Hello,

We supply ready-made stations to builders of assembly machines, who fit them into their own lines. Many of their customers still lay small flat parts into trays by hand. We want a benchtop delta robot workstation for this: loose parts are poured in, and end up in a tray, each turned the right way. We expect to sell 200 a year at a middling price.

The parts are 1.5 to 5 mm across. Most weigh about 0.2 g; the heaviest, 2 g, may run slower. Types change weekly, and a new one must not need new hardware. We need 5,000 parts an hour, placed to within 0.1 mm over an area of 320 x 220 mm. One filling is 3 litres, up to 4 kg. Our customers' own tools screw in with an M5 thread; tool and part together weigh up to 0.5 kg, within 60 mm below the thread and 1 kg cm² about the turning axis, and are moved at twice gravity and 120 rad/s².

The station gets 600 mm of width, 900 of depth and 900 of height, including everything that moves, and may weigh 75 kg. It is held to the bench by M8 bolts, and must stay put if someone leans on its top with 200 N. Trays are reached from the front and from both sides; trays and fixtures weigh up to 50 N.

There is 220 V for 1.5 kW, and air at 0.2 to 0.5 MPa. The halls are somewhat dusty and reach 35 °C.

Its own stop button, or the two-channel contact of the builder's guard, must stop all movement. The arms must not drop then, but a person must be able to move them by hand while the drives are dead.

Our maker is a sheet-metal and machining shop. There is no money for moulds or press tools, and skilled fitters are scarce.

Regards

**Design reasoning**

## What the parts and the pace ask

5,000 parts an hour leave 0.72 s each. Every part travels from a feeding surface, past a check of how it hangs on the nozzle, to the tray: legs of about 170, 310 and 240 mm with the way back. At 5 g (49 m/s²) these take 2√(d/a) = 0.12 + 0.16 + 0.14 = 0.42 s, which leaves 0.3 s for lifting and vacuum.

A 0.8 mm nozzle bore at 0.9 bar holds 0.50 mm² × 0.09 N/mm² = 0.045 N. With friction of 0.3, a 0.2 g part stands 0.3 × (0.045 − 0.002) / 0.0002 = 64 m/s² sideways. A 2 g part stands only 4 m/s², so it runs slowly.

The other load case is the 0.5 kg tool at 2 g. With about 0.5 kg for the platform and half of the rods, that is 1.0 × 29.4 = 29 N upward.

## Open on three sides, within 600 mm

| Choice | Taken | Other option, and why it loses |
|---|---|---|
| Frame | C-frame, columns behind | Four posts: the front two stand where trays are changed |
| Bulk supply | Hopper between the columns | Beside the feeder: its 333 mm chute would reach 420 mm from the middle, so 420 + 237 = 657 mm wide |
| Separating | Shaken flat tray under a camera | Bowl feeder: new track for each part type |
| Check from below | Camera lying level, with a mirror | Upright: 78 mm of camera and lens on a deck at 46 ends at 124; parts pass at 142, so 18 mm is left |
| Shoulder gear | 15:1 | 5:1: 1.27 × 5 × 0.94 = 6 N m, too little |

The cabinet sits on top, the delta hangs below it, and the table projects in front. The delta is turned 22° clockwise, seen from above.

## Rods long enough for the front left corner

The shoulders are 440 mm above the bench, the arms 175 mm long and the rods 320 mm. The placing area starts 14 mm behind the table's front edge. At its front left corner the right arm's rods are 220 mm out to the side, so they tilt asin(220/320) = 43.5°. A stud's neck meets its socket at 46°, and the controller stops at 44°. A 300 mm rod would need 47° and fail.

The same limit leaves about a seventh of the feeding tray, at the rear, out of reach. Shaking brings those parts forward.

## Shoulders and turning axis

- **Need:** 29 N, all on one arm with its rod at 45°, is 29.4 × 1.41 × 0.175 = 7.3 N m. The motor's rotor and the arm add about 1.5 N m.
- **Drive:** a 400 W servo gives 1.27 × 15 × 0.94 = 18 N m and 1,200°/s. The reducer is rated at 30 N m. The motor's brake holds 1.3 × 15 = 19.5 N m at the arm.
- **Arm joint:** six M5 screws at 5 kN each, with friction of 0.15 on a 31.5 mm circle, hold 71 N m against a 50 N m peak.
- **Turning:** 1 kg cm² at 120 rad/s² needs 0.012 N m. The hollow-shaft stepper gives 0.014 and carries the vacuum through its shaft; whether the 0.002 left over covers the drag of its air seal is to be tested. In the nozzle holder the thread's 4.2 mm drill runs on into the shaft's bore, and so opens the air's way.

The three servo motors stay on the frame; only the small stepper rides on the platform. Each reducer sits in a bored bracket under one machined hub.

## Rods that come off by hand

Twelve hardened 12 mm balls run dry in acetal liners with straight mouths. A rod's pull lies in the plane of the cup's opening, so it does not lift the cup off. The springs, at about 20 N, only seat the cups. Each spring pulls two wire stirrups, whose hooks ride on acetal spools.

## From hopper to tray

The hopper holds 3.8 litres. It hangs from a cross plate on the columns and does not touch the vibrating chute.

The chute rides on two steel leaves, 45 x 1.5 mm with 45 mm free. Their stiffness is 2 × 12EI/L³ = 680 N/mm. The chute's side weighs 2.3 kg and the base's side 3.9 kg, which act as 1.45 kg, so they swing at 109 Hz. The controller's frequency is adjustable, and takes up the spread between machines.

Four rubber buffers of 50 N/mm carry the 6.2 kg at 29 Hz, well below the drive. An adjustable gate lets one layer through. The 2.5 mm sockets of the four screws in the chute's floor are filled flush with silicone, or the smallest parts would settle in them. Four voice coils shake the backlit tray.

## Pieces for 200 a year without moulds

| Pieces | Material | Process and what it asks |
|---|---|---|
| Side plates, columns, tubes, feet | Mild steel | Laser, bend, saw; one weldment. Eight pads are faced in one plane afterwards |
| Cabinet | Sheet steel DC01 | Laser, bend, weld; flat blanks, few bends |
| Robot plate, hub, drive brackets, platform | Aluminium 6061 | Milled, the robot plate after laser cutting; locating holes made with the faces |
| Upper arms | Aluminium 7075 | Milled from flat bar |
| Deck, table, chute floor | Aluminium 6061 | Laser from plate, then tapped |
| Hopper, chute sides, cross plate | Stainless 304 | Laser, bend; hopper welded |
| Ball studs | Stainless 420 | Turned, hardened, ground |
| Elbow tenons | 42CrMo4 | Turned |
| Liners, spools | Acetal | Turned in one chucking |
| Vibrator base, counterweight, armature | Mild steel | Sawn bar, drilled |
| Vent hoods, line clamps | PA12 | Powder-printed; free shape without a mould |

Motors, reducers, carbon tube, cameras, ring light, screen, switchgear, air parts and screws are bought.

## Stops, cooling and leads

The stop button and the guard contact open a two-channel relay. It drops the power of the servos and the chute's magnet, cuts the 24 V of the stepper and the voice coils, opens the servo drives' safe-torque inputs and closes the brakes. A shrouded hold-to-run button frees the brakes past the relay while the drives stay dead. All three let go at once, so the other hand must hold up the platform.

Two fans draw 9 l/s through filters. With 150 W of heat the air warms by 150 / (1.2 × 1,005 × 0.009) = 14 K.

Motor leads rise through the hub. The nozzle's 3 mm cable and 4 mm hose run down the rear arm and one rod, with a free loop at each joint. Low-voltage leads to the base run inside the columns, and the vibrator's mains cable behind the left one.

## Assembly with few fitters

1. Weld, face, drill and coat the frame.
2. Dowel the hub to the robot plate, and the plate to the frame.
3. Build each drive on the bench and dowel it under the hub.
4. Fit deck, vibrator, feeder and chute, fill the screws' sockets in the chute's floor, then fit hopper and table.
5. Put on the rods, stirrups and springs.
6. Add the cabinet, wire it and test the stop circuit.
7. Set each arm level with a 4 mm gauge pin, then calibrate the cameras.

Plugged holes in the cabinet's floor let a key reach the drives' screws later.

## Against the brief

| Target | Verdict |
|---|---|
| 600 x 900 x 900 mm, moving parts included | Met: 505 x about 800 x 805 |
| 75 kg | Met: 60 kg |
| 320 x 220 mm area | Met on the rods' tilt, 43.5° of 44° at the worst corner; the arms' swing is to be worked out again with the stops |
| 0.5 kg and 1 kg cm² | Met on the arms' torque, 7.3 + 1.5 of 18 N m; to be tested on the stepper's turning torque and on its small bearings, where 9.8 N sideways at the tool becomes 9.8 × 119 / 18 = 65 N |
| 5,000 an hour | To be tested |
| 0.1 mm | Not yet met: 3 arcmin of gear play is 0.15 mm at the elbow and more at the nozzle, and the weight of arms and platform does not press every gear the same way: at the front left corner it lifts the rear arm. A spring at each shoulder must press its gear to one side, for which each motor has 18 − 7.3 − 1.5 = 9.2 N m to spare; placing is still to be tested with them |
| Holding 2 g | Met at 0.9 bar: 0.045 N carries 0.020 N |
| New part types | Met within 1.5 to 5 mm: new camera settings and gate height |
| 3 litres, 4 kg | Volume met, 3.8 litres; feeding under 4 kg to be tested |
| Trays reached from three sides | Met: only a fence 7 mm high stands along the left edge |
| 50 N on the table | Met: 50 × 0.245 = 12 N m puts about 200 N on each upper M5 bracket screw, which is tightened to about 5 kN |
| 200 N at the top | Met at the feet: 200 × 0.8 / 0.38 / 2 = 210 N per M8 bolt, ignoring the weight; one of class 8.8 bears about 20 kN |
| 1.5 kW | Not shown: 1,370 W with all servos at full power leaves 130 W for their losses, which is too little. The controller must cap the servos' joint power; the cap is to be worked out, then measured |
| Air at 0.2 to 0.5 MPa | The ejector is rated for it; whether it still draws 0.9 bar at 0.2 MPa is to be tested, and if not, a low-pressure ejector must replace it |
| Stop, guard, hand release | Provided; to be tested |
| 35 °C and dust | Filtered; 49 °C inside, to be tested |
| No moulds or press tools | Met: our own pieces are cut, bent, wound, machined or printed |
| Few skilled fitters | Dowels locate plate, hub and drives; the skill and time that the rest takes are to be tried on the first machine |
| Middling price | Not costed; all pieces must be priced before release |

Weak spots that stay open: the moving parts pass about 60 mm ahead of the table, so the guard must stand clear, which the buyer has yet to confirm. The dry liners will wear and are change parts; their life is to be tested. Besides the gear play, one weak spot must be put right. The shoulders have no hard stops, only the controller's limits; in a drive fault, or when moved by hand on freed brakes, an arm can strike the robot plate and throw off its rods and the tool. Each drive bracket needs a buffered stop at both ends of its arm's swing, fit to catch the arm at 1,200°/s under the 50 N m peak; any swing they cost must be worked out. Rods can still tilt past 46° and come off while every arm is inside its swing, so the builder's guard must also hold back a thrown platform and tool. The model below has neither the stops nor the shoulder springs yet, and must not be released before both are in it.

design.py (build123d, millimetres) builds the pieces and their assembly, and ends with product, the parts list, where each made piece names the folder of its shop programs. Its other words: bodies: what moves as one, the first standing still; joins: how the copies of a body hold; joints: a tree, each at 0 in the pose drawn; loops: pins that close a linkage; couples: gears, screws, belts and cables; springs: their two ends; cables: drawn only; order: each copy with the way it comes from, and how far; show: about six seconds of the product at work; carries: the load of its use; yearly: how many are made in a year; spec: the ratings, loads, sizes and flows of such a product; drives: what moves each axis; tools: tool points with their payload. Part 1 of 5:

FILE: design.py
"""Benchtop delta robot workstation: a C-frame with a control cabinet, a four-axis delta, a hopper, a vibrating plate, two cameras and a tray table."""

from collections import namedtuple
from functools import cache
from math import acos, atan2, cos, degrees, hypot, radians, sin, sqrt, tan

from build123d import *


UP, DOWN, RIGHT, LEFT, BACK, FRONT = (0, 0, 1), (0, 0, -1), (1, 0, 0), (-1, 0, 0), (0, 1, 0), (0, -1, 0)
SIDES = (-1, 1)

# ---------------------------------------------------------------- holes
PITCH = {2: 0.4, 3: 0.5, 4: 0.7, 5: 0.8, 6: 1.0}
CLEARANCE = {2: 2.4, 3: 3.4, 4: 4.5, 5: 5.5, 6: 6.6}  # ISO 273 medium
CAP_HEAD = {2: 3.8, 3: 5.5, 4: 7, 5: 8.5, 6: 10}  # ISO 4762
COUNTERBORE = {2: 4.4, 3: 6.5, 4: 8, 5: 9.5, 6: 11}
SUNK_HEAD = 2.24  # ISO 10642: head over thread
DRILL_POINT = 118
TAP_RUNOUT, REAM_STOCK, REAM_RUNOUT, LEAD_IN = 3, 0.2, 0.6, 0.4  # pitches; then millimetres
TIGHT, SLIP = 0.02, 0.03  # a dowel's hole, under and over its size
NUT_BODY, NUT_HEAD, NUT_PLAIN = 2, 4, 4  # a rivet nut: body and head over its thread, and its length before the thread

Bore = namedtuple("Bore", "kind at along d depth blind mouth sunk")


def drilled(spots, along, d, depth, blind=False):
    return [Bore("drill", at, along, d, depth, blind, 0, 0) for at in spots]


def cleared(spots, along, size, depth):
    return drilled(spots, along, CLEARANCE[size], depth)


def roomy(spots, along, size, depth):
    """Clearance holes that take up a weldment's error of 0.5."""
    return drilled(spots, along, size + 1, depth)


def nut_seats(spots, along, size, depth):
    """For flush rivet nuts, where a wall is too thin for a thread."""
    return [Bore("drill", at, along, size + NUT_BODY, depth, False, size + NUT_HEAD, 0) for at in spots]


def counterbored(spots, along, size, depth, sunk):
    return [Bore("drill", at, along, CLEARANCE[size], depth, False, COUNTERBORE[size], sunk) for at in spots]


def countersunk(spots, along, size, depth):
    return [Bore("drill", at, along, CLEARANCE[size], depth, False, round(SUNK_HEAD * size, 2), 0) for at in spots]


def tapped(spots, along, size, depth, blind=True):
    return [Bore("tap", at, along, size, depth, blind, 0, 0) for at in spots]


def reamed(spots, along, d, depth, blind=True):
    return [Bore("ream", at, along, d, depth, blind, round(d + 2 * LEAD_IN, 1), 0) for at in spots]


def level(spots, z):
    """Points (x, y) at the height z."""
    return [(x, y, z) for x, y in spots]


def corners(x, y, centre=(0, 0)):
    return [(centre[0] + i * x, centre[1] + j * y) for i in SIDES for j in SIDES]


def circle(radius, angles):
    return [(radius * cos(radians(a)), radius * sin(radians(a))) for a in angles]


# ---------------------------------------------------------------- frame
HALF, DEPTH, TOP = 180, 400, 801
SKIN = 2.5
INNER = HALF - SKIN
BASE_H, FRONT_BAR_T = 40, 15
TUBE_W, TUBE_WALL, CROSS_WALL, TUBE_R = 30, 2, 3, 4
BETWEEN = INNER - TUBE_W  # half the room between the columns
BASE_TUBE_L = DEPTH - TUBE_W - FRONT_BAR_T
COLUMN_Y, COLUMN_T, COLUMN_R = 250, 2, 2
MID_TUBE_Y, REAR_TUBE_Y, TIE_TUBE_Y = 165, DEPTH - TUBE_W / 2, 275
PLATE_Z, PLATE_T = 530, 10
BEAM_Z, BEAM = PLATE_Z + PLATE_T, 35
BEAM_X = INNER - BEAM / 2
FLOOR_Z = BEAM_Z + BEAM
CABINET_FRONT, CABINET_BACK, BEVEL = -200, 300, 18
SKIRT_Y, SKIRT_T, SEAM = CABINET_FRONT + BEVEL, 8, 1
THROAT = [(-30, BEAM_Z), (-28, 528), (163, 489, 45), (216, 335, 300), (211, 165, 300), (180, 64, 50), (48, 50), (46, BASE_H)]
FOOT_Y, FOOT_W, FOOT_T, FOOT_HOLE_X, FOOT_HOLE = (22, 380), 30, 10, 17, 9  # M8 bench bolts
COVER_Y, COVER_Z, COVER_W, COVER_H, COVER_T, COVER_EDGE = 327, (178, 418), 130, 136, 1.5, 8
COVER_SIDE_Z = 35
COVER_SPOTS = [(k * (COVER_W / 2 - COVER_EDGE), s * (COVER_H / 2 - COVER_EDGE)) for k in (-1, 0, 1) for s in SIDES] + corners(COVER_W / 2 - COVER_EDGE, COVER_SIDE_Z)
DUCT_HOLE, CAP_HOLE_Y, DUCT_Y, DUCT_Z = 22, 350, 285, 68  # cable ways through the columns, which pass a USB 3 plug
CLIP_X, CLIP_Z, CLIP_REACH, CLIP_BAND, CLIP_GRIP = -169, (500, 310, 125), 11, 0.8, 0.3  # clips for the hopper's mains cables, behind the left column
CROSS_Y, CROSS_Z, CROSS_T, CROSS_FLANGE = 325, (250, 346), 3, 50
CROSS_SCREWS = [(CROSS_Y - 30, z) for z in (CROSS_Z[0] + 18, CROSS_Z[1] - 18)]
SHIM_T, SHIM_W = 1, 40  # picked from 0.5 to 1.5 to suit the welded and coated frame
CROSS_HALF = BETWEEN - SHIM_T

# ---------------------------------------------------------------- delta
CENTRE, SHOULDER_Z, SHOULDER_R = (0, -78), 440, 54
HEADINGS = (188, 308, 68)  # left, front right and rear arm
ARM, ROD, PAIR, PLATFORM_R = 175, 320, 75, 41
POSE = (-17, -150, 205)  # the middle of the platform's six balls
# The three arms' limits are coupled: the controller also keeps each rod within 44 deg of side tilt, short of the 46 at which a stud's neck meets its liner.
SWING = (-30, 80)  # downward from level; higher, the left arm would meet the robot plate
RATIO, MOTOR_NM, MOTOR_RPM = 15, 1.27, 3000

PLATE_HALF, PLATE_Y, PLATE_CORNER = 168, (-172, 50), 8
PLATE_SCREW_Y = (-150, -16, 34)  # clear of the fans above them
# The plate hangs on long screws through sleeves in the top beams, on pads that are faced in one plane after welding and left bare; two dowels locate it
PAD_D, PAD_H, PAD_STOCK, PAD_STEM, BEAM_SLEEVE_TOP, DOWEL_BOSS_TOP, WASHER_T = 20, 1, 1, 16, BEAM - 1, 14, 1.6
LEDGE_X, LEDGE_Z, PLATE_DOWEL_Y, PLATE_DOWEL_IN, PLATE_DOWEL_DEEP = 140, BEAM_Z - PAD_H, -83, 10, 6.5
HUB_T, HUB_BORE = 22, 32
HUB_Z = PLATE_Z - HUB_T
HUB_CORNERS = [(28, -98), (94, -40), (94, -12)]  # along and across each arm
HUB_SCREWS, HUB_WAY, HUB_WAY_D = [(78, -44), (36, -80)], (48, -57), 20
HUB_DOWEL = (16, -60)

# A drive, in its own frame: x out along the arm, y up, z along the shoulder axis toward the motor.
BRACKET_W, BRACKET_Z, BRACKET_CORNER = 80, (14, 34), 8
BRACKET_TOP = HUB_Z - SHOULDER_Z
BRACKET_MID = sum(BRACKET_Z) / 2
BRACKET_SCREW_X, BRACKET_DOWEL_X, DOWEL_DEEP = 30, 14, 8.5
BRACKET_TAP = (-5, 52)
MASTER_X, MASTER_D = 34, 4  # a gauge pin through arm and bracket holds the arm level while its encoder is zeroed
SERVO, SERVO_PILOT, SERVO_CIRCLE, SERVO_SHAFT = 60, 50, 70, 14  # 60 mm servo flange
SERVO_SPOTS = circle(SERVO_CIRCLE / 2, (45, 135, 225, 315))
FLANGE_T, ADAPTER_Z, MOTOR_Z, END_CAP_Z, MOTOR_END, PLUG_TOP = 8, 84, 104, 190, 222, 41
OUTPUT_D, OUTPUT_CIRCLE, SPIGOT_D, SPIGOT_H = 40, 31.5, 20, 3  # ISO 9409-1-31.5 circle
OUTPUT_SPOTS, OUTPUT_DOWEL = circle(OUTPUT_CIRCLE / 2, range(30, 360, 60)), circle(OUTPUT_CIRCLE / 2, [0])
ARM_T, ARM_HUB_R, ARM_TIP, ARM_HORN = 16, 23, 8, 6
ARM_SLOPE = atan2(ARM_TIP, ARM - ARM_HORN) + acos(ARM_HUB_R / hypot(ARM - ARM_HORN, ARM_TIP))  # where the edge leaves the hub
ARM_POCKET_X, ARM_POCKET_W, ARM_POCKET_FLOOR, ARM_SLOT_DEEP = (42, 142), 10, -5, 6.5
ELBOW_D, ELBOW_L, TENON_D, TENON_L = 18, 40, 8, 24
# A cone-point screw holds the tenon in the arm by one V groove; a second bears on the outer flank of the other, and draws the elbow pin into its saddle
NOTCH_Z, NOTCH_APEX, NOTCH_ROOT, DRAW, CONE_SCREW, CONE_L, CONE_FLAT = 7.6, 2, 2.5, 0.4, 5, 6, 1.25
BALL_D, NECK_D, COLLAR_D, COLLAR_H, COLLAR_FLATS, STUD_THREAD, STUD_L, NECK_R = 12, 5.5, 13, 4, 10, 6, 9, 1.5  # tightened to 4 N m: 3.3 kN, of which 2 keep the collar seated
BALL_Z = (PAIR - ELBOW_L) / 2
RELIEF_D, RELIEF_W, RELIEF_R = 4.6, 2, 0.5
CUP_D, SLEEVE_D, SLEEVE_L, ROD_D, ROD_BORE, ROD_SEAT = 21, 17, 66, 14, 12, 36
ROD_CUT = ROD - 2 * ROD_SEAT - 1  # short of both sockets' floors, so that the bonding jig sets the length
CUP_LIP, RAMP_Z, RAMP_R = 2, (12, 26), 8
LINER_D, LINER_DEEP, LINER_PRESS, LINER_TIP, LINER_VENT, BALL_PLAY, BOND_LINE = 16, 4.5, 0.06, 8, 6, 0.08, 0.25
LINER_MOUTH = BALL_D + 2 * BALL_PLAY
PIN_Z, PIN_D, PIN_L, PIN_PRESS = 30, 5, 38, 0.03
# Each stirrup's open hooks lie in two acetal spools, which turn on the pin's journals under 0.8 MPa
GROOVE_Y, GROOVE_D, GROOVE_W, SPOOL_D, SPOOL_W, SPOOL_BORE, SPOOL_PLAY, SPOOL_LEAD_IN = 13.5, 5, 1.85, 7, 4.5, 3, 0.08, 0.3
JOURNAL_D, JOURNAL_Y = SPOOL_BORE - SPOOL_PLAY, GROOVE_Y - SPOOL_W / 2 - SPOOL_PLAY
WIRE, HOOK_WRAP, HOOK_TAIL, STIRRUP_LEG, STIRRUP_R = 1.5, 186, 5.5, 10, 3  # the tail narrows the hook by 0.5, so that it clicks over its spool
HOOK_R = (GROOVE_D + WIRE) / 2 + 0.03
SPRING_D, SPRING_WIRE, SPRING_COILS = 7, 1, 12  # about 20 N as fitted
SPRING_FREE = (SPRING_COILS + 1) * SPRING_WIRE + 2 * (SPRING_D - 2 * SPRING_WIRE)  # the coils and two full loops, inside the hooks
STIRRUP_APEX = STIRRUP_LEG + STIRRUP_R * tan(radians(22.5)) + GROOVE_Y - STIRRUP_R * (sqrt(2) - 1)
STIRRUP_SET = degrees(atan2(HOOK_R, STIRRUP_APEX))  # the spring draws the apex on to the line of the two pins
SPRING_L = PAIR - 2 * hypot(STIRRUP_APEX, HOOK_R) + WIRE  # inside the hooks
LUG, LUG_R, PLATFORM_WEB, PLATFORM_FILLET = 14, 6, 4, 6.5
PLATFORM_POCKET_X, PLATFORM_POCKET_W = (23, 34), 32
STEPPER, STEPPER_L, STEPPER_HOLES, STEPPER_PILOT, STEPPER_SHAFT = 20, 28, 16, 15, 5  # NEMA 8
SHAFT_END, HOLDER_Z, HOLDER_STEP, HOLDER_D, TIP_Z = -24, (-32, -7), -19, (14, 11), -64  # from the balls' plane
HOLDER_SCREW_Z, SEAL_T, AIR_WAY = -21.5, 1.5, 2.5
TIP_OUT, TIP_STEM, TIP_BORE, TIP_STROKE = 7, 1.8, 0.8, 3  # the tip gives way on a spring, with 1 to 2 N
TIP_HEAD_Z, TIP_HEAD_D, TIP_KEY, TIP_SPRING_D, TIP_SPRING_L = (TIP_Z + 8.5, TIP_Z + 14.5), 3.5, 1.4, 3.1, 11.5
# The nozzle's cable and hose are held in the hub, by two clamps on the rear arm, on the rod and at a post on the platform; a free loop spans each joint
LINES, LINE_GRIP, CENTRE_BUSH_LIP = ((3, -5.5), (4, 5.5)), 0.3, 3  # diameter, and place across the arm, of cable and hose
LINE_CLAMP_X, LINE_CLAMP_L, LINE_CLAMP_H, LINE_CLAMP_SKIRT, ROD_TIE_Z = (30, 148), 10, 7, (1.8, 3), (115, 180)
FILTER_TURN, FILTER_Z, FILTER_END, FILTER_PORT = 60, 8, 34, (17, 11)  # the filter points between two arms; its outlet faces the rear
HOSE_Z, LEAD_EXIT = LUG / 2 + STEPPER_L + FILTER_Z, (6, 17)  # the motor's lead leaves its rear face
LINE_POST_X, LINE_POST_Y, LINE_POST_TOP = (10.5, FILTER_PORT[0] - LINES[1][0] / 2), (14, 23), HOSE_Z + 2  # along and across the filter
LINE_FOOT_X, LINE_FOOT_W, LINE_FOOT_T, LINE_POST_SPOTS = (17, 33), 21, 3, [(28.5, s * 6) for s in SIDES]  # along and across the rear arm
CABLE_TIE_Z, HOSE_TIE_Z, TIE_W, TIE_T = 29, HOSE_Z - 4, 2.5, 1


def about_centre(spots, z):
    """Points given along and across an arm, at all three arms."""
    return [(CENTRE[0] + x * cos(radians(a)) - y * sin(radians(a)), CENTRE[1] + x * sin(radians(a)) + y * cos(radians(a)), z) for a in HEADINGS for x, y in spots]


HANGER_SPOTS = [(SHOULDER_R + s * BRACKET_SCREW_X, -BRACKET_MID) for s in SIDES]
DOWEL_SPOTS = [(SHOULDER_R + s * BRACKET_DOWEL_X, -BRACKET_MID) for s in SIDES]
HUB_DOWELS = about_centre([HUB_DOWEL], PLATE_Z)[:2]

# ---------------------------------------------------------------- cabinet
WALL, WALL_R, FLOOR_T, RIM_T, RIM_W = 1.2, 1.5, 1.5, 4, 12
RIM_Z = TOP - WALL
LID_EDGE = 6.5
LID_SPOTS = [(s * (HALF - LID_EDGE), y) for s in SIDES for y in (-168, -22, 124, 270)] + [(x, y) for x in (-147, -49, 49, 147) for y in (CABINET_FRONT + LID_EDGE, CABINET_BACK - LID_EDGE)]
FLOOR_SCREW_Y = (-128, 70, 230)
FLOOR_SCREWS = [(s * BEAM_X, y) for s in SIDES for y in FLOOR_SCREW_Y]
SCREEN_AT, BEZEL, BEZEL_T, DISPLAY, SCREEN_CUTOUT = (-30, 690), (232, 188), 5, (181, 142), (206, 164)
SCREEN_SPOTS, PANE_ROOM = corners(110, 60), 1
BUTTON_X, BUTTON_Z, BUTTON_HOLE = 128, [767 - 47 * k for k in range(4)], 22.3  # IEC 60947-5-1
FAN_AT, FAN, FAN_T, FAN_HOLES, HOOD_T, HOOD_WALL = (-68, 688), 80, 25, 71.5, 8, 2
FAN_SPOTS = corners(FAN_HOLES / 2, FAN_HOLES / 2)
RELEASE_AT, RELEASE_SHROUD = (FAN_AT[0], 765), 24  # the brake release in the right wall
GRILLE_SLOT, GRILLE_PITCH, GRILLE_D = 6, 8, 74
INTAKE_AT, INTAKE, INTAKE_CUTOUT = [(-72, 672), (52, 672)], 116.5, 92
TAG_HOLES, SKIRT_HOLES, TAG_HOLE = [(130, 752), (194, 752)], [(46, 556), (88, 556)], 3
INLET_AT, INLET_CUTOUT, SOCKET_AT, SOCKET_HOLE = (-105, 765), (67.5, 34), [(60, 765), (100, 765)], 16.2
COLUMN_X = INNER - TUBE_W / 2
BACK_WAYS = [(s * COLUMN_X, 612) for s in SIDES]
GLAND_AT, GLAND, GLAND_H = (CLIP_X + CLIP_REACH, 660), 12, 22
ACCESS_D, PLATE_ACCESS_D = 13, 16  # a key's way down to the screws of the drives, and room for the heads of the robot plate's
AIR_WAY_AT = (123, -24)
FLOOR_WAYS = [p[:2] for p in about_centre([HUB_WAY], 0)] + [CENTRE, AIR_WAY_AT]
EARTH_AT, FRAME_EARTH_AT, CHASSIS_EARTH_AT, LID_EARTH_AT = (-125, -125), (-BEAM_X, 110), (-143, 150), (140, 60)
BOND_WINDOW, WELD_FLANGE = (16, 44), 0.8  # the frame's earth stud stands up through the floor
STANDOFF_H, STANDOFF_D = 10, {3: 4.2, 4: 7.1}
CHASSIS_HALF, CHASSIS_Y, CHASSIS_T = 150, (-4, 284), 4
CHASSIS_Z = FLOOR_Z + STANDOFF_H + CHASSIS_T
CHASSIS_SPOTS = [(s * (CHASSIS_HALF - 7), y) for s in SIDES for y in (CHASSIS_Y[0] + 7, CHASSIS_Y[1] - 7)]
Unit = namedtuple("Unit", "w d h")
TAB = 7  # from a unit's end to its screw
SERVO_DRIVE, CONTROLLER, STEP_DRIVER, AMPLIFIER = Unit(40, 150, 130), Unit(60, 150, 120), Unit(24, 96, 60), Unit(28, 110, 80)
UNIT_Y, SERVO_DRIVE_X, CONTROLLER_X, STEP_DRIVER_X, AMPLIFIER_X = 190, (-114, -64, -14), 46, 96, 126
UNIT_SPOTS = [(x, UNIT_Y + s * (unit.d / 2 + TAB)) for x, unit in [*((x, SERVO_DRIVE) for x in SERVO_DRIVE_X), (CONTROLLER_X, CONTROLLER), (STEP_DRIVER_X, STEP_DRIVER), (AMPLIFIER_X, AMPLIFIER)] for s in SIDES]
RAIL_Y, RAIL_L, RAIL_W, RAIL_H = 46, 300, 35, 7.5  # EN 60715 top-hat rail
RAIL_SPOTS = [(s * (RAIL_L / 2 - 6), RAIL_Y) for s in SIDES]
EARTHING, BREAKER, FILTER, CONTACTOR, RELAY, SUPPLY, TERMINALS = Unit(30, 50, 45), Unit(36, 82, 70), Unit(40, 80, 60), Unit(45, 76, 85), Unit(45, 90, 110), Unit(40, 90, 100), Unit(42, 50, 45)
FUSE = Unit(6.2, 90, 65)
RAIL_ROW, SUPPLY_AIR = [EARTHING, BREAKER, FILTER, FUSE, FUSE, CONTACTOR, RELAY, SUPPLY, TERMINALS], 4.5  # side by side, with air on both sides of the supply
EARTHING_X, BREAKER_X, FILTER_X, CONTROL_FUSE_X, HOPPER_FUSE_X, CONTACTOR_X, RELAY_X, SUPPLY_X, TERMINALS_X = (
    sum(other.w for other in RAIL_ROW[:k]) + unit.w / 2 + SUPPLY_AIR * max(0, k + 1 - RAIL_ROW.index(SUPPLY)) - RAIL_L / 2 for k, unit in enumerate(RAIL_ROW))
BOARD_T = 1.6
IO_AT, IO_BOARD, IO_SPOTS = (112, -98), (56, 116), corners(23, 53)
IO_Z, IO_PLUG_H = FLOOR_Z + STANDOFF_H, 7
IO_OUTPUTS = [(-21, 39 - 13 * k) for k in range(7)]  # three brakes, vacuum, blow-off, ring light, backlight
IO_SUPPLY, IO_SIGNALS, IO_BUTTON, IO_RELEASE = (21, -40), (21, -14), (21, 14), (21, 38)

# ---------------------------------------------------------------- table
TABLE_HALF, TABLE_Y, TABLE_Z, TABLE_T = 160, (-245, 2), 104, 8
UNDER_TABLE = TABLE_Z - TABLE_T
FENCE_T, FENCE_H = 3, 16
FENCE_SCREW_Y, FENCE_SCREW_X, FENCE_SCREW_Z = (-229, -122, -15), (-140, -30, 30, 140), TABLE_Z - TABLE_T / 2
FIXTURE_SPOTS = [(x, y) for x in (-146, 0, 146) for y in (-236, -127, -18) if (x, y) != (0, -127)]
STAND_HALF, STAND_T, STAND_Z, GUSSET_T, GUSSET_Y, GUSSET_NOSE = 70, 10, 1, 8, -168, 8
STAND_SCREWS = [(s * 62, z) for s in SIDES for z in (11, 32)]
GUSSET_SCREW_Z, STAND_TOP_SPOTS, GUSSET_TOP_SPOTS = (24, 76), [(k * 60, -STAND_T / 2) for k in (-1, 0, 1)], [(0, -70), (0, -130)]

# ---------------------------------------------------------------- feeder, hopper and cameras
DECK_T, DECK_X, DECK_Y, DECK_TAIL = 6, (-163, 120), (0.5, 180), (48, 482)
DECK_Z = BASE_H + DECK_T
DECK_SPOTS = [(s * 112, y) for s in SIDES for y in (8, MID_TUBE_Y)] + [(s * 39, REAR_TUBE_Y) for s in SIDES]
FEEDER_AT, TRAY, TRAY_Z, TRAY_H, TRAY_RIM, TRAY_FLOOR, TRAY_R, TRAY_CORNER = (0, 93), (210, 170), 128, 20, 10, 4, 6.5, 2
TRAY_SPOTS = [(s * (TRAY[0] - TRAY_RIM) / 2, y) for s in SIDES for y in (-78, 0, 78)]
CARRIER_T, SHAKE = 5, 0.75
CARRIER_Z = TRAY_Z - TRAY_H - CARRIER_T
HOUSING, HOUSING_T, HOUSING_R, HOUSING_H, HOUSING_WAY = (208, 168), 1.5, 1.5, 55, (34, 30)
FEEDER_FLOOR = DECK_Z + HOUSING_T
COIL_SPOTS, COIL_D, COIL_H, COIL_SHAFT, COIL_SPRING_D = corners(86, 66), 28, 36, 6, 12
COIL_SCREW_Y = 9
COIL_SCREW_SPOTS = [(x, y + s * COIL_SCREW_Y) for x, y in COIL_SPOTS for s in SIDES]
TRAY_SPRING_L = CARRIER_Z - FEEDER_FLOOR - COIL_H
TRAY_BUFFER = 8  # rubber between plunger and carrier lets the tray rock, and the four guides run free
PLUNGER_H = CARRIER_Z - FEEDER_FLOOR - TRAY_BUFFER
LIGHT_BOARD, DIFFUSER_T, POST_SPOTS, POST_H, SPACER_H = (200, 160), 2, corners(51, 76), 30, 16  # board and diffuser reach past the tray's floor
LIGHT_BOARD_Z, LIGHT_PLUG = FEEDER_FLOOR + POST_H, (HOUSING_WAY[0], 68)
DIFFUSER_Z = LIGHT_BOARD_Z + BOARD_T + SPACER_H
HOPPER_T, HOPPER_Y, HOPPER_WALL = 1.2, (CROSS_Y + CROSS_T, 484), [(26, 192), (110, 290), (110, 345)]
HOPPER_SPOTS = [(s * x, z) for s in SIDES for x, z in ((55, 272), (95, 330))]
CHUTE_HALF, CHUTE_Y, CHUTE_Z, CHUTE_FLOOR_T, CHUTE_T, CHUTE_TOP = 61, (160, 493), 143, 8, 1.5, 198
CHUTE_NOSE = [(292, CHUTE_TOP), (260, 182), (258, 162), (CHUTE_Y[0], 156)]
CHUTE_SCREW_Y, GATE_Y, GATE_T, GATE_H, GATE_SLOT, GATE_SCREW_Z = (290, 345, 400, 455), 290, 10, 40, 22, 172
GATE_GAP = 3  # one layer of flat parts; the slots set it from shut to 11
GATE_Z = CHUTE_Z + CHUTE_FLOOR_T + GATE_GAP
SLED, SLED_T, SLED_Y = (136, 200), 6, 377
# The chute's side (2.3 kg) swings against the base's (3.9 kg) at about 110 Hz, to which the controller is tuned. The counterweight brings the base's centre of mass
# up and back toward the line of the stroke, so the whole floor throws forward: at 46 degrees at the lip, and 22 at the chute's back
SHAKER_Y, SHAKER_W, SHAKER_L, SHAKER_H, LEAN = 330, 50, 100, 20, 30
BUFFER_H, BUFFER_X, BUFFER_Y = 12, 17, (302, 470)
BUFFER_SPOTS = [(s * BUFFER_X, y) for y in BUFFER_Y for s in SIDES]
SHAKER_FOOT = DECK_Z + BUFFER_H
SHAKER_Z, SHAKER_TOP_Z = SHAKER_FOOT + SHAKER_H / 2, CHUTE_Z - SLED_T - SHAKER_H / 2  # the middles of base and top
SHAKER_TOP_Y = SHAKER_Y + (SHAKER_TOP_Z - SHAKER_Z) * tan(radians(LEAN))
LEAF_SPAN = (SHAKER_TOP_Z - SHAKER_Z) / cos(radians(LEAN))
LEAF_W, LEAF_T, LEAF_SCREW_X, CLAMP_T = 45, 1.5, 14, 5
CLAMP_HEEL, CLAMP_TOE = 7, 11.5  # from the screws to the leaf's end, and to the bar's edge, where the leaf begins to bend
SLED_SPOTS = [(0, SHAKER_TOP_Y + s * 38) for s in SIDES] + [(s * 15, SHAKER_TOP_Y) for s in SIDES]
WEIGHT_H, WEIGHT_BACK, WEIGHT_GAP = 70, 485, 13.5  # the gap is from the rear leaf, for its clamps and screws
WEIGHT_Z = SHAKER_FOOT + WEIGHT_H / 2
WEIGHT_FRONT = SHAKER_Y + SHAKER_L / 2 + WEIGHT_GAP / cos(radians(LEAN)) + (WEIGHT_Z - SHAKER_Z) * tan(radians(LEAN))  # at half its height
CHEEK_T, CHEEK_Y, CHEEK_TOP, CHEEK_TOE = 6, (345, 442), 126, 322  # two cheeks tie the counterweight to the base
CHEEK_BASE_SPOTS, CHEEK_WEIGHT_SPOTS = [(y, SHAKER_Z) for y in (331, 350)], [(406, SHAKER_Z), (433, SHAKER_Z), (433, 116)]
MAGNET, MAGNET_GAP, ARMATURE_Y, ARMATURE, ARMATURE_SCREW_X = Unit(36, 40, 30), 1, -31, Unit(40, 12, 28), 10
MAGNET_Y = SHAKER_TOP_Y + ARMATURE_Y + ARMATURE.d / 2 + MAGNET_GAP + MAGNET.d / 2
MAGNET_SPOTS = [(s * 10, 0) for s in SIDES]
OUTLET_AT, OUTLET_D, OUTLET_OUT, OUTLET_L, CHEEK_WINDOW = (372, 100), 11, 37, 22, (32, 15)  # the magnet's moulded cable outlet, through the left cheek
MAGNET_CLIP, BOND_CLIP, SHAKER_EARTH = (412, OUTLET_AT[1] + CLIP_REACH), (354, 82 + CLIP_REACH), (386, 82)
RING_AT, RING_D, RING_BORE, RING_H, RING_Z, RING_SCREW_X = (-141, 44), 68, 30, 22, 95, 25
WEDGE, WEDGE_LOW, MIRROR, STAND_SHEET, SHELF_W = 40, 3, (32, 40, 2), 2, 64
WEDGE_FOOT_SPOTS, WEDGE_FACE_SPOTS = [(s * 10, -8) for s in SIDES], [(s * 16, 7) for s in SIDES]
CAMERA, CAMERA_L, LENS_L, CAMERA_PAD, CAMERA_PAD_T = 29, 42, 36, (50, 38), 10
CAMERA_SPOTS = [(s * 10, z) for s in SIDES for z in (8, 30)]  # across, and back from the C-mount
CAMERA_PAD_X = (-17.5, CAMERA_PAD[0] - 17.5)
CAMERA_PAD_SPOTS = [(25, y) for y in (8, 30)]  # beside the camera, so that it comes off from above
LOWER_CAMERA_Y, UPPER_CAMERA_X, UPPER_CAMERA_Z = 112, -14, 502  # the upper camera stays 10 clear of the rear rods in every pose
HANGER_T, HANGER_W, HANGER_SCREW_Y, HANGER_TOE = 4, 36, 34, 14

# ---------------------------------------------------------------- on the left column, and air
DOSER_Y, DOSER_Z, DOSER, DOSER_EAR = 335, 475, Unit(46, 88, 80), 13
DOSER_SPOTS = corners(36, DOSER.h / 2 + DOSER_EAR / 2 + 0.5, (DOSER_Y, DOSER_Z))
HOOK_Y, HOOK_W, HOOK_T, HOOK_Z, HOOK_SCREW_Z = (268, 368), 10, 4, (273, 294), 281
HOOK_REACH = 28
REGULATOR_AT, REGULATOR_Z, REGULATOR_NECK, GAUGE_Z, GAUGE_X = (-219, 303), 145, 30, 121, -268
SHELF_T, REGULATOR_SPOTS, AIR_HOLE_Y = 3, [(REGULATOR_AT[1] + s * 19, 162) for s in SIDES], 372
SWITCH_AT, SWITCH, SWITCH_L, SWITCH_PLATE_Y, SWITCH_PLATE_T = (161, 510), 30, 38, -46, 2.5
SWITCH_SPOTS, SWITCH_TOP_SPOTS = [(SWITCH_AT[0] + s * 10, SWITCH_AT[1] + s * 10) for s in SIDES], [(x, -33) for x in (147, 161)]
EJECTOR_AT, EJECTOR, SILENCER_D = (AIR_WAY_AT[0], 501), Unit(28, 44, 22), 16
EJECTOR_SPOTS = [(EJECTOR_AT[0] + s * 11, EJECTOR_AT[1] + s * 8) for s in SIDES]
EJECTOR_BACK = SWITCH_PLATE_Y + SWITCH_PLATE_T + EJECTOR.d
EJECTOR_PORTS, EJECTOR_PLUGS, PORT_L = [(EJECTOR_AT[0] + s * 7, EJECTOR_AT[1] - 5, d) for s, d in zip(SIDES, (6, 4))], [(EJECTOR_AT[0] + s * 7, EJECTOR_AT[1] + 7) for s in SIDES], 10  # supply and vacuum, and the valves' sockets

# ---------------------------------------------------------------- hole tables
SIDE_PLATE_WAYS = drilled([(-HALF, AIR_HOLE_Y, GAUGE_Z)], RIGHT, DUCT_HOLE, SKIN)
SIDE_PLATE_HOLES = nut_seats([(-HALF, y, z) for y, z in [*DOSER_SPOTS, *REGULATOR_SPOTS, *((y, HOOK_SCREW_Z) for y in HOOK_Y)]], RIGHT, 4, SKIN)
LEFT_COLUMN_HOLES, RIGHT_COLUMN_HOLES = (nut_seats([(s * BETWEEN, y, z) for y, z in CROSS_SCREWS], (s, 0, 0), 4, COLUMN_T)
                                         + nut_seats([(s * BETWEEN, COVER_Y + y, at + z) for at in COVER_Z for y, z in COVER_SPOTS], (s, 0, 0), 3, COLUMN_T) for s in SIDES)
LEFT_COLUMN_HOLES += nut_seats([(CLIP_X, DEPTH, z) for z in CLIP_Z], FRONT, 4, COLUMN_T)
COVER_HOLES = cleared([(-COVER_T, y, z) for y, z in COVER_SPOTS], RIGHT, 3, COVER_T)
FRONT_BAR_HOLES = tapped([(x, 0, z) for x, z in STAND_SCREWS], BACK, 5, FRONT_BAR_T, blind=False) + tapped(level(DECK_SPOTS[0:4:2], BASE_H), DOWN, 5, 12)
CROSS_TUBE_HOLES = nut_seats([(x, 0, BASE_H / 2) for x, _ in DECK_SPOTS[1:4:2]], DOWN, 5, CROSS_WALL)
REAR_TUBE_HOLES = nut_seats([(x, 0, BASE_H / 2) for x, _ in DECK_SPOTS[4:]], DOWN, 5, CROSS_WALL)
BEAM_PAD_HOLES = drilled([(0, y, 0) for y in (*PLATE_SCREW_Y, PLATE_DOWEL_Y)], UP, PAD_STEM, TUBE_WALL) + drilled([(0, y, BEAM) for y in PLATE_SCREW_Y], DOWN, PAD_STEM, TUBE_WALL)
BEAM_NUT_HOLES = nut_seats([(0, y, BEAM) for y in FLOOR_SCREW_Y], DOWN, 4, TUBE_WALL)
BEAM_HOLES = BEAM_PAD_HOLES + BEAM_NUT_HOLES
BEAM_SLEEVE_HOLE = roomy([(0, 0, BEAM_SLEEVE_TOP)], DOWN, 6, BEAM_SLEEVE_TOP + PAD_H)
DOWEL_BOSS_HOLE = reamed([(0, 0, -PAD_H)], UP, 5 - TIGHT, PLATE_DOWEL_IN)
CROSS_FLANGE_HOLES = [h for s in SIDES for h in roomy([(s * (CROSS_HALF - CROSS_T), y, z) for y, z in CROSS_SCREWS], (s, 0, 0), 4, CROSS_T)]
CROSS_PLATE_HOLES = tapped([(x, CROSS_Y, z) for x, z in HOPPER_SPOTS], BACK, 3, CROSS_T, blind=False)

HANGER_HOLES = cleared(about_centre(HANGER_SPOTS, BEAM_Z), DOWN, 6, PLATE_T)
UPPER_CAMERA_SPOTS = [(UPPER_CAMERA_X + s * 9, HANGER_SCREW_Y) for s in SIDES]
ROBOT_PLATE_WAYS = drilled(level(FLOOR_WAYS[:3] + [AIR_WAY_AT], BEAM_Z), DOWN, HUB_WAY_D, PLATE_T)
PLATE_SCREW_SPOTS, PLATE_DOWELS = [(s * BEAM_X, y) for s in SIDES for y in PLATE_SCREW_Y], [(s * BEAM_X, PLATE_DOWEL_Y) for s in SIDES]
ROBOT_PLATE_HOLES = (HANGER_HOLES + cleared(level(UPPER_CAMERA_SPOTS, BEAM_Z), DOWN, 4, PLATE_T) + tapped(about_centre(HUB_SCREWS, BEAM_Z), DOWN, 6, PLATE_T, blind=False)
                     + tapped(level(PLATE_SCREW_SPOTS, LEDGE_Z), DOWN, 6, PLATE_T - PAD_H, blind=False) + tapped(level(SWITCH_TOP_SPOTS, LEDGE_Z), DOWN, 4, PLATE_T - PAD_H, blind=False)
                     + reamed([(x, y, BEAM_Z) for x, y, _ in HUB_DOWELS], DOWN, 5 - TIGHT, PLATE_T, blind=False) + reamed(level(PLATE_DOWELS[:1], LEDGE_Z), DOWN, 5 + SLIP, PLATE_T - PAD_H, blind=False))
HUB_SCREW_HOLES = cleared(about_centre(HUB_SCREWS, HUB_Z), UP, 6, HUB_T)
HUB_HOLES = HUB_SCREW_HOLES + cleared(about_centre(HANGER_SPOTS, HUB_Z), UP, 6, HUB_T) + reamed(about_centre(DOWEL_SPOTS[:1], HUB_Z), UP, 5 + SLIP, DOWEL_DEEP) + drilled(about_centre([HUB_WAY], HUB_Z), UP, HUB_WAY_D, HUB_T)
HUB_HOLES += reamed(HUB_DOWELS[:1], DOWN, 5 + SLIP, DOWEL_DEEP)
BRACKET_FLANGE_HOLES = counterbored(level(SERVO_SPOTS, BRACKET_Z[0]), UP, 5, BRACKET_Z[1] - BRACKET_Z[0], 6)
BRACKET_HOLES = BRACKET_FLANGE_HOLES + tapped([(s * BRACKET_SCREW_X, BRACKET_TOP, BRACKET_MID) for s in SIDES], FRONT, 6, 15) + reamed([(s * BRACKET_DOWEL_X, BRACKET_TOP, BRACKET_MID) for s in SIDES], FRONT, 5 - TIGHT, 8)
BRACKET_HOLES += reamed([(MASTER_X, 0, BRACKET_Z[0])], UP, MASTER_D, 8) + tapped([(*BRACKET_TAP, BRACKET_Z[1])], DOWN, 4, 8)
REDUCER_HOLES = tapped(level(SERVO_SPOTS, BRACKET_Z[1]), UP, 5, FLANGE_T, blind=False) + tapped(level(SERVO_SPOTS, MOTOR_Z), DOWN, 5, 10)
MOTOR_HOLES = cleared(level(SERVO_SPOTS, MOTOR_Z + FLANGE_T), DOWN, 5, FLANGE_T)
OUTPUT_HOLES = tapped(level(OUTPUT_SPOTS, ARM_T / 2), UP, 5, 11) + reamed(level(OUTPUT_DOWEL, ARM_T / 2), UP, 4 - TIGHT, 6)
ARM_SCREW_HOLES = counterbored(level(OUTPUT_SPOTS, -ARM_T / 2), UP, 5, ARM_T, 5.5)
SADDLE_X = ARM - sqrt(ELBOW_D**2 - TENON_D**2) / 2  # where the tenon's hole meets the saddle
TENON_X = ARM + TENON_D / 2 - TENON_L  # the tenon's inner end
TENON_MID = TENON_X + TENON_L / 2
TENON_HOLE = [Bore("ream", (SADDLE_X, 0, 0), LEFT, TENON_D + TIGHT, round(SADDLE_X - TENON_X, 1) + 0.5, True, 0, 0)]
TENON_TAP = tapped([(TENON_MID - NOTCH_Z, ARM_TIP + 1.5, 0)], FRONT, CONE_SCREW, ARM_TIP + 0.5, blind=False)
ARM_HOLES = ARM_SCREW_HOLES + reamed([(MASTER_X, 0, -ARM_T / 2)], UP, MASTER_D, ARM_T, blind=False)
ARM_UP = (cos(ARM_SLOPE), sin(ARM_SLOPE), 0)  # square to the arm's upper edge
ARM_CLAMP_TAPS = tapped([(x, (ARM_HUB_R - x * ARM_UP[0]) / ARM_UP[1], 0) for x in LINE_CLAMP_X], tuple(-Vector(ARM_UP)), 3, 6)
ELBOW_STUD_HOLES = [h for s in SIDES for h in tapped([(0, 0, s * ELBOW_L / 2)], (0, 0, -s), STUD_THREAD, STUD_L + 1.2)]
ELBOW_CROSS_HOLES = [Bore("ream", (-ELBOW_D / 2, 0, 0), RIGHT, TENON_D + TIGHT, (ELBOW_D + TENON_D) / 2 + 0.2, True, 0, 0)] + tapped([(0, -ELBOW_D / 2, 0)], BACK, CONE_SCREW, ELBOW_D / 2 - 1, blind=False)
PIN_HOLE = [Bore("ream", (0, SLEEVE_D / 2, PIN_Z), FRONT, PIN_D, SLEEVE_D, False, 0, 0)]
SPOOL_HOLE = [Bore("ream", (0, 0, SPOOL_W / 2), DOWN, SPOOL_BORE, SPOOL_W, False, SPOOL_BORE + 2 * SPOOL_LEAD_IN, 0)]
LUG_HOLES = [h for a in HEADINGS for s in SIDES for h in tapped([tuple(Vector(PLATFORM_R, s * ELBOW_L / 2).rotate(Axis.Z, a))], tuple(Vector(0, -s).rotate(Axis.Z, a)), STUD_THREAD, STUD_L + 1.2)]
STEPPER_SPOTS = corners(STEPPER_HOLES / 2, STEPPER_HOLES / 2)
PLATFORM_HOLES = counterbored(level(STEPPER_SPOTS, -LUG / 2), UP, 2, LUG, LUG - PLATFORM_WEB)
LINE_POST_TAPS = tapped([tuple(Vector(x, y, LUG / 2).rotate(Axis.Z, HEADINGS[2])) for x, y in LINE_POST_SPOTS], DOWN, 3, PLATFORM_WEB, blind=False)
LINE_POST_HOLES = cleared([tuple(Vector(x, y, LUG / 2 + LINE_FOOT_T).rotate(Axis.Z, FILTER_TURN)) for x, y in LINE_POST_SPOTS], DOWN, 3, LINE_FOOT_T)
LINE_CLAMP_HOLE = cleared([(0, LINE_CLAMP_H, 0)], FRONT, 3, LINE_CLAMP_H)
STEPPER_TAPS = tapped(level(STEPPER_SPOTS, LUG / 2), UP, 2, 4.5) + tapped([(0, 0, LUG / 2 + STEPPER_L)], DOWN, 5, 3.5, blind=False)
HOLDER_HOLES = tapped([(HOLDER_D[0] / 2, 0, HOLDER_SCREW_Z)], LEFT, 3, HOLDER_D[0] / 2, blind=False)
HOLDER_THREAD = tapped([(0, 0, HOLDER_Z[0])], UP, 5, 6)  # its drill runs on into the shaft's bore, and opens the air way
HOLDER_BORE = reamed([(0, 0, HOLDER_Z[1])], DOWN, STEPPER_SHAFT, HOLDER_Z[1] - SHAFT_END)

LID_HOLES = cleared(level(LID_SPOTS, TOP), DOWN, 4, WALL)
RIM_HOLES = tapped(level(LID_SPOTS, RIM_Z), DOWN, 4, RIM_T, blind=False)
FLOOR_HOLES = roomy(level(FLOOR_SCREWS, FLOOR_Z + FLOOR_T), DOWN, 4, FLOOR_T)
ACCESS_HOLES = drilled(about_centre(HANGER_SPOTS, FLOOR_Z), UP, ACCESS_D, FLOOR_T) + drilled(level(PLATE_SCREW_SPOTS, FLOOR_Z), UP, PLATE_ACCESS_D, FLOOR_T)
LID_STUD_HOLE = drilled(level([LID_EARTH_AT], TOP), DOWN, 4, WALL)
IO_POSTS = [(IO_AT[0] + x, IO_AT[1] + y) for x, y in IO_SPOTS]
CLINCH_HOLES = [h for spots, d in ((CHASSIS_SPOTS, STANDOFF_D[4]), (IO_POSTS, STANDOFF_D[3]), ([EARTH_AT], 4)) for h in drilled(level(spots, FLOOR_Z + FLOOR_T), DOWN, d, FLOOR_T)]
SCREEN_HOLES = cleared([(SCREEN_AT[0] + x, CABINET_FRONT + WALL, SCREEN_AT[1] + z) for x, z in SCREEN_SPOTS], FRONT, 3, WALL)
BEZEL_TAPS = tapped([(x, 0, z) for x, z in SCREEN_SPOTS], FRONT, 3, 4.3, blind=False)
CHASSIS_HOLES = cleared(level(CHASSIS_SPOTS, CHASSIS_Z), DOWN, 4, CHASSIS_T)
CHASSIS_TAPS = tapped(level(UNIT_SPOTS + RAIL_SPOTS + [CHASSIS_EARTH_AT], CHASSIS_Z), DOWN, 4, CHASSIS_T, blind=False)

TABLE_SCREW_HOLES = countersunk(level(STAND_TOP_SPOTS + GUSSET_TOP_SPOTS, TABLE_Z), DOWN, 4, TABLE_T)
TABLE_EDGE_HOLES = tapped([(-TABLE_HALF, y, FENCE_SCREW_Z) for y in FENCE_SCREW_Y], RIGHT, 3, 6) + tapped([(x, TABLE_Y[1], FENCE_SCREW_Z) for x in FENCE_SCREW_X], FRONT, 3, 6)
TABLE_HOLES = TABLE_SCREW_HOLES + tapped(level(FIXTURE_SPOTS, TABLE_Z), DOWN, 4, TABLE_T, blind=False) + TABLE_EDGE_HOLES
LEFT_FENCE_HOLES = countersunk([(-TABLE_HALF - FENCE_T, y, FENCE_SCREW_Z) for y in FENCE_SCREW_Y], RIGHT, 3, FENCE_T)
REAR_FENCE_HOLES = countersunk([(x, TABLE_Y[1] + FENCE_T, FENCE_SCREW_Z) for x in FENCE_SCREW_X], FRONT, 3, FENCE_T)
STAND_SCREW_HOLES = counterbored([(x, -STAND_T, z) for x, z in STAND_SCREWS], BACK, 5, STAND_T, 4)
STAND_GUSSET_HOLES = countersunk([(0, 0, z) for z in GUSSET_SCREW_Z], FRONT, 4, STAND_T)
STAND_HOLES = STAND_SCREW_HOLES + STAND_GUSSET_HOLES + tapped(level(STAND_TOP_SPOTS, UNDER_TABLE), DOWN, 4, 9.5)
GUSSET_HOLES = tapped([(0, -STAND_T, z) for z in GUSSET_SCREW_Z], FRONT, 4, 11.5) + tapped(level(GUSSET_TOP_SPOTS, UNDER_TABLE), DOWN, 4, 9.5)


def on_feeder(spots):
    return [(FEEDER_AT[0] + x, FEEDER_AT[1] + y) for x, y in spots]


DECK_SCREW_HOLES = roomy(level(DECK_SPOTS, DECK_Z), DOWN, 5, DECK_T)
DECK_WEDGE_HOLES = countersunk([(RING_AT[0] + x, RING_AT[1] + y, BASE_H) for x, y in WEDGE_FOOT_SPOTS], UP, 4, DECK_T)
DECK_COIL_WAYS = drilled(level(on_feeder(COIL_SCREW_SPOTS), DECK_Z), DOWN, 8, DECK_T)  # room for the heads of the coils' screws
DECK_PAD_SPOTS = [(RING_AT[0] + x, LOWER_CAMERA_Y + y) for x, y in CAMERA_PAD_SPOTS]
DECK_HOLES = (DECK_SCREW_HOLES + DECK_WEDGE_HOLES + DECK_COIL_WAYS + tapped(level(DECK_PAD_SPOTS + BUFFER_SPOTS, DECK_Z), DOWN, 4, DECK_T, blind=False)
              + tapped(level(on_feeder(POST_SPOTS), DECK_Z), DOWN, 3, DECK_T, blind=False))

HOUSING_COIL_HOLES = cleared(level(COIL_SCREW_SPOTS, 0), UP, 3, HOUSING_T)
HOUSING_HOLES = HOUSING_COIL_HOLES + cleared(level(POST_SPOTS, HOUSING_T), DOWN, 3, HOUSING_T)
COIL_TAPS = tapped([(0, s * COIL_SCREW_Y, 0) for s in SIDES], UP, 3, 4.5)
CARRIER_COIL_HOLES = countersunk(level(COIL_SPOTS, CARRIER_T), DOWN, 3, CARRIER_T)
CARRIER_HOLES = CARRIER_COIL_HOLES + tapped(level(TRAY_SPOTS, CARRIER_T), DOWN, 3, CARRIER_T, blind=False)
TRAY_HOLES = counterbored(level(TRAY_SPOTS, TRAY_H), DOWN, 3, TRAY_H, 13)
DIFFUSER_HOLES = cleared(level(POST_SPOTS, DIFFUSER_T), DOWN, 3, DIFFUSER_T)
PLUNGER_TAP, POST_TAP = tapped([(0, 0, PLUNGER_H)], DOWN, 3, 7), tapped([(0, 0, POST_H)], DOWN, 3, 8)
HOPPER_HOLES = cleared([(x, HOPPER_Y[0] + HOPPER_T, z) for x, z in HOPPER_SPOTS], FRONT, 3, HOPPER_T)
CHUTE_SCREW_Z = CHUTE_Z + CHUTE_FLOOR_T / 2
CHUTE_TOP_HOLES = countersunk(level(SLED_SPOTS, CHUTE_Z + CHUTE_FLOOR_T), DOWN, 4, CHUTE_FLOOR_T)
CHUTE_FLOOR_HOLES = CHUTE_TOP_HOLES + [h for s in SIDES for h in tapped([(s * CHUTE_HALF, y, CHUTE_SCREW_Z) for y in CHUTE_SCREW_Y], (-s, 0, 0), 3, 7.5)]
GATE_HOLES = [h for s in SIDES for h in tapped([(s * CHUTE_HALF, GATE_Y, GATE_SCREW_Z)], (-s, 0, 0), 4, 11.5)]
SLED_HOLES = cleared(level(SLED_SPOTS, CHUTE_Z), DOWN, 4, SLED_T)
LEAF_WAY = Vector(0, cos(radians(LEAN)), -sin(radians(LEAN)))  # square to the leaves, toward the rear
LEAF_TAPS = [h for s in SIDES for h in tapped([(k * LEAF_SCREW_X, s * SHAKER_L / 2, 0) for k in SIDES], tuple(-s * LEAF_WAY), 5, 11)]
BUFFER_SCREW_HOLES = counterbored([(x, y - SHAKER_Y, SHAKER_H / 2) for x, y in BUFFER_SPOTS[:2]], DOWN, 4, SHAKER_H, 5)
MAGNET_SCREW_HOLES = counterbored([(x, MAGNET_Y + y - SHAKER_Y, -SHAKER_H / 2) for x, y in MAGNET_SPOTS], UP, 4, SHAKER_H, 5)
MAGNET_TAPS = tapped(level(MAGNET_SPOTS, 0), UP, 4, 7)
BASE_CHEEK_TAPS, WEIGHT_CHEEK_TAPS = ([h for s in SIDES for h in tapped([(s * SHAKER_W / 2, y - middle[0], z - middle[1]) for y, z in spots], (-s, 0, 0), 5, 11.5)]
                                      for spots, middle in ((CHEEK_BASE_SPOTS, (SHAKER_Y, SHAKER_Z)), (CHEEK_WEIGHT_SPOTS, (0, 0))))
SHAKER_BASE_HOLES = LEAF_TAPS + BASE_CHEEK_TAPS + BUFFER_SCREW_HOLES + MAGNET_SCREW_HOLES
WEIGHT_BUFFER_HOLES = counterbored(level(BUFFER_SPOTS[2:], SHAKER_FOOT + WEIGHT_H), DOWN, 4, WEIGHT_H, WEIGHT_H / 2)
CHEEK_TAPS = tapped([(CHEEK_T / 2, y, z) for y, z in (MAGNET_CLIP, BOND_CLIP, SHAKER_EARTH)], LEFT, 4, CHEEK_T, blind=False)
ARMATURE_SCREW_HOLES = counterbored([(s * ARMATURE_SCREW_X, ARMATURE_Y, SHAKER_H / 2) for s in SIDES], DOWN, 5, SHAKER_H, 8)
SHAKER_TOP_HOLES = LEAF_TAPS + ARMATURE_SCREW_HOLES + tapped([(x, y - SHAKER_TOP_Y, SHAKER_H / 2) for x, y in SLED_SPOTS], DOWN, 4, 12.5)
ARMATURE_HOLES = tapped([(s * ARMATURE_SCREW_X, 0, 0) for s in SIDES], DOWN, 5, 9.5)
CLAMP_HOLES = cleared([(s * LEAF_SCREW_X, 0, CLAMP_T) for s in SIDES], DOWN, 5, CLAMP_T)
BUFFER_TAP, TRAY_BUFFER_TAP = tapped([(0, 0, BUFFER_H)], DOWN, 4, 6, blind=False), tapped([(0, 0, TRAY_BUFFER)], DOWN, 3, 4, blind=False)
WEDGE_HOLES = tapped(level(WEDGE_FOOT_SPOTS, 0), UP, 4, 7.5) + tapped([(x, -WEDGE / 2, z) for x, z in WEDGE_FACE_SPOTS], BACK, 3, 7)
LIGHT_STAND_HOLES = cleared([(x, -WEDGE / 2 - STAND_SHEET, z) for x, z in WEDGE_FACE_SPOTS], BACK, 3, STAND_SHEET)
SHELF_HOLES = cleared([(s * RING_SCREW_X, 0, RING_Z - DECK_Z - STAND_SHEET) for s in SIDES], UP, 3, STAND_SHEET)
RING_TAPS = tapped([(s * RING_SCREW_X, 0, 0) for s in SIDES], UP, 3, 5)
CAMERA_TAPS = tapped([(x, -CAMERA / 2, z) for x, z in CAMERA_SPOTS], BACK, 3, 4.6, blind=False)
PAD_CAMERA_HOLES, PAD_DECK_HOLES = countersunk(level(CAMERA_SPOTS, 0), UP, 3, CAMERA_PAD_T), cleared(level(CAMERA_PAD_SPOTS, CAMERA_PAD_T), DOWN, 4, CAMERA_PAD_T)
CAMERA_PAD_HOLES = PAD_CAMERA_HOLES + PAD_DECK_HOLES
HANGER_Y = FEEDER_AT[1] - CAMERA / 2
HANGER_CAMERA_HOLES = cleared([(UPPER_CAMERA_X + x, HANGER_Y - HANGER_T, UPPER_CAMERA_Z + z) for x, z in CAMERA_SPOTS], BACK, 3, HANGER_T)
HANGER_TAPS = tapped(level(UPPER_CAMERA_SPOTS, BEAM_Z + HANGER_T), DOWN, 4, HANGER_T, blind=False)
HOOK_HOLES = cleared([(-HALF - HOOK_T, y, HOOK_SCREW_Z) for y in HOOK_Y], RIGHT, 4, HOOK_T)
REGULATOR_HOLES = cleared([(-HALF - SHELF_T, y, z) for y, z in REGULATOR_SPOTS], RIGHT, 4, SHELF_T)
DOSER_HOLES = cleared([(-HALF - 2, y, z) for y, z in DOSER_SPOTS], RIGHT, 4, 2)
SWITCH_TOP_HOLES = cleared(level(SWITCH_TOP_SPOTS, PLATE_Z - SWITCH_PLATE_T), UP, 4, SWITCH_PLATE_T)
SWITCH_HOLES = cleared([(x, SWITCH_PLATE_Y + SWITCH_PLATE_T, z) for x, z in SWITCH_SPOTS], FRONT, 3, SWITCH_PLATE_T)
EJECTOR_HOLES = cleared([(x, SWITCH_PLATE_Y, z) for x, z in EJECTOR_SPOTS], BACK, 3, SWITCH_PLATE_T)
SWITCH_TAPS = tapped([(x, SWITCH_PLATE_Y, z) for x, z in SWITCH_SPOTS], FRONT, 3, 5.5)
EJECTOR_TAPS = tapped([(x, SWITCH_PLATE_Y + SWITCH_PLATE_T, z) for x, z in EJECTOR_SPOTS], BACK, 3, 5.5)


# ================================================================ features
def outline(points):
    """A face from its corners, (x, y) or (x, y, radius)."""
    spots, ends = [Vector(p[0], p[1]) for p in points], []
    for k, p in enumerate(points):
        here, radius = spots[k], p[2] if len(p) > 2 else 0
        a, b = (spots[k - 1] - here).normalized(), (spots[(k + 1) % len(spots)] - here).normalized()
        half = radians(a.get_angle(b)) / 2
        reach = radius / tan(half)
        ends.append((here + a * reach, here + (a + b).normalized() * (radius / sin(half) - radius) if radius else None, here + b * reach))
    edges = []
    for (start, middle, end), following in zip(ends, ends[1:] + ends[:1]):
        edges += [Edge.make_three_point_arc(start, middle, end)] if middle is not None else []
        edges += [Edge.make_line(end, following[0])] if (end - following[0]).length > 1e-6 else []
    face = Face(Wire(edges))
    return face if face.normal_at().Z > 0 else -face


def beside(path, distance):
    """The corners of an open path, moved to its left."""
    spots = [Vector(p[0], p[1]) for p in path]
    normals = [Vector(0, 0, 1).cross(b - a).normalized() for a, b in zip(spots, spots[1:])]
    return [tuple(p + (a + b) * (distance / (1 + a.dot(b))))[:2] for p, a, b in zip(spots, normals[:1] + normals, normals + normals[-1:])]


def folded(path, thickness, radius):
    """The section of a sheet that is bent at each corner of the path, and lies to its left."""
    spots = [Vector(*p) for p in path]
    lefts = [(b - a).cross(c - b).Z > 0 for a, b, c in zip(spots, spots[1:], spots[2:])]
    near = [0, *(radius + thickness * left for left in lefts), 0]
    far = [0, *(radius + thickness * (not left) for left in lefts), 0]
    return outline([(*p, r) for p, r in zip(path, near)] + [(*p, r) for p, r in zip(beside(path, thickness), far)][::-1])


def pilot(hole):
    """Diameter and depth of the drill that goes first."""
    if hole.kind == "tap":
        return round(hole.d - PITCH[hole.d], 2), hole.depth + TAP_RUNOUT * PITCH[hole.d] * hole.blind
    if hole.kind == "ream":
        return round(hole.d - REAM_STOCK, 1) if hole.d <= 13 else hole.d - 0.25, hole.depth + REAM_RUNOUT * hole.blind
    return hole.d, hole.depth


def bore(holes):
    """Cuts a table of holes into the part being built."""
    cutters = []
    for hole in holes:
        r, (first, deep) = hole.d / 2, pilot(hole)
        side = [(hole.mouth / 2, 0), *([(hole.mouth / 2, hole.sunk), (r, hole.sunk)] if hole.sunk else [(r, hole.mouth / 2 - r)])] if hole.mouth else [(r, 0)]
        side += [(r, hole.depth)] + ([(first / 2, hole.depth), (first / 2, deep)] if deep > hole.depth else [])
        tip = deep + first / 2 / tan(radians(DRILL_POINT / 2)) * hole.blind
        section = Face(Wire.make_polygon([(x, 0, z) for x, z in [(0, 0), *side, (0, tip)]]))
        cutters.append(Plane(hole.at, z_dir=hole.along) * Solid.revolve(section, 360, Axis.Z))
    add(cutters, mode=Mode.SUBTRACT)


def turn(profile, at=Plane.XY, mode=Mode.ADD):
    """Revolves corners (radius, z) or (radius, z, fillet) about the plane's normal."""
    add(at * Solid.revolve(Plane.XZ * outline(profile), 360, Axis.Z), mode=mode)


def block(x, y, z, mode=Mode.ADD):
    """A box between two values on each axis."""
    add(Solid.make_box(abs(x[1] - x[0]), abs(y[1] - y[0]), abs(z[1] - z[0]), Plane((min(x), min(y), min(z)))), mode=mode)


def peg(at, along, d, length, mode=Mode.ADD):
    add(Solid.make_cylinder(d / 2, length, Plane(at, z_dir=along)), mode=mode)


def across(size, middle=0):
    return middle - size / 2, middle + size / 2


def oblong(x, y, radius=0):
    return outline([(x[0], y[0], radius), (x[1], y[0], radius), (x[1], y[1], radius), (x[0], y[1], radius)])


def square_tube(plane, w, h, wall, length, holes=()):
    with BuildPart() as part:
        with BuildSketch(plane):
            RectangleRounded(w, h, TUBE_R)
            RectangleRounded(w - 2 * wall, h - 2 * wall, TUBE_R - wall, mode=Mode.SUBTRACT)
        extrude(amount=length)
        if holes:
            bore(holes)
    return part.part


def ring(outer, inner, z):
    with BuildPart() as part:
        with BuildSketch(Plane.XY.offset(z[0])):
            Circle(outer / 2)
            Circle(inner / 2, mode=Mode.SUBTRACT)
        extrude(amount=z[1] - z[0])
    return part.part
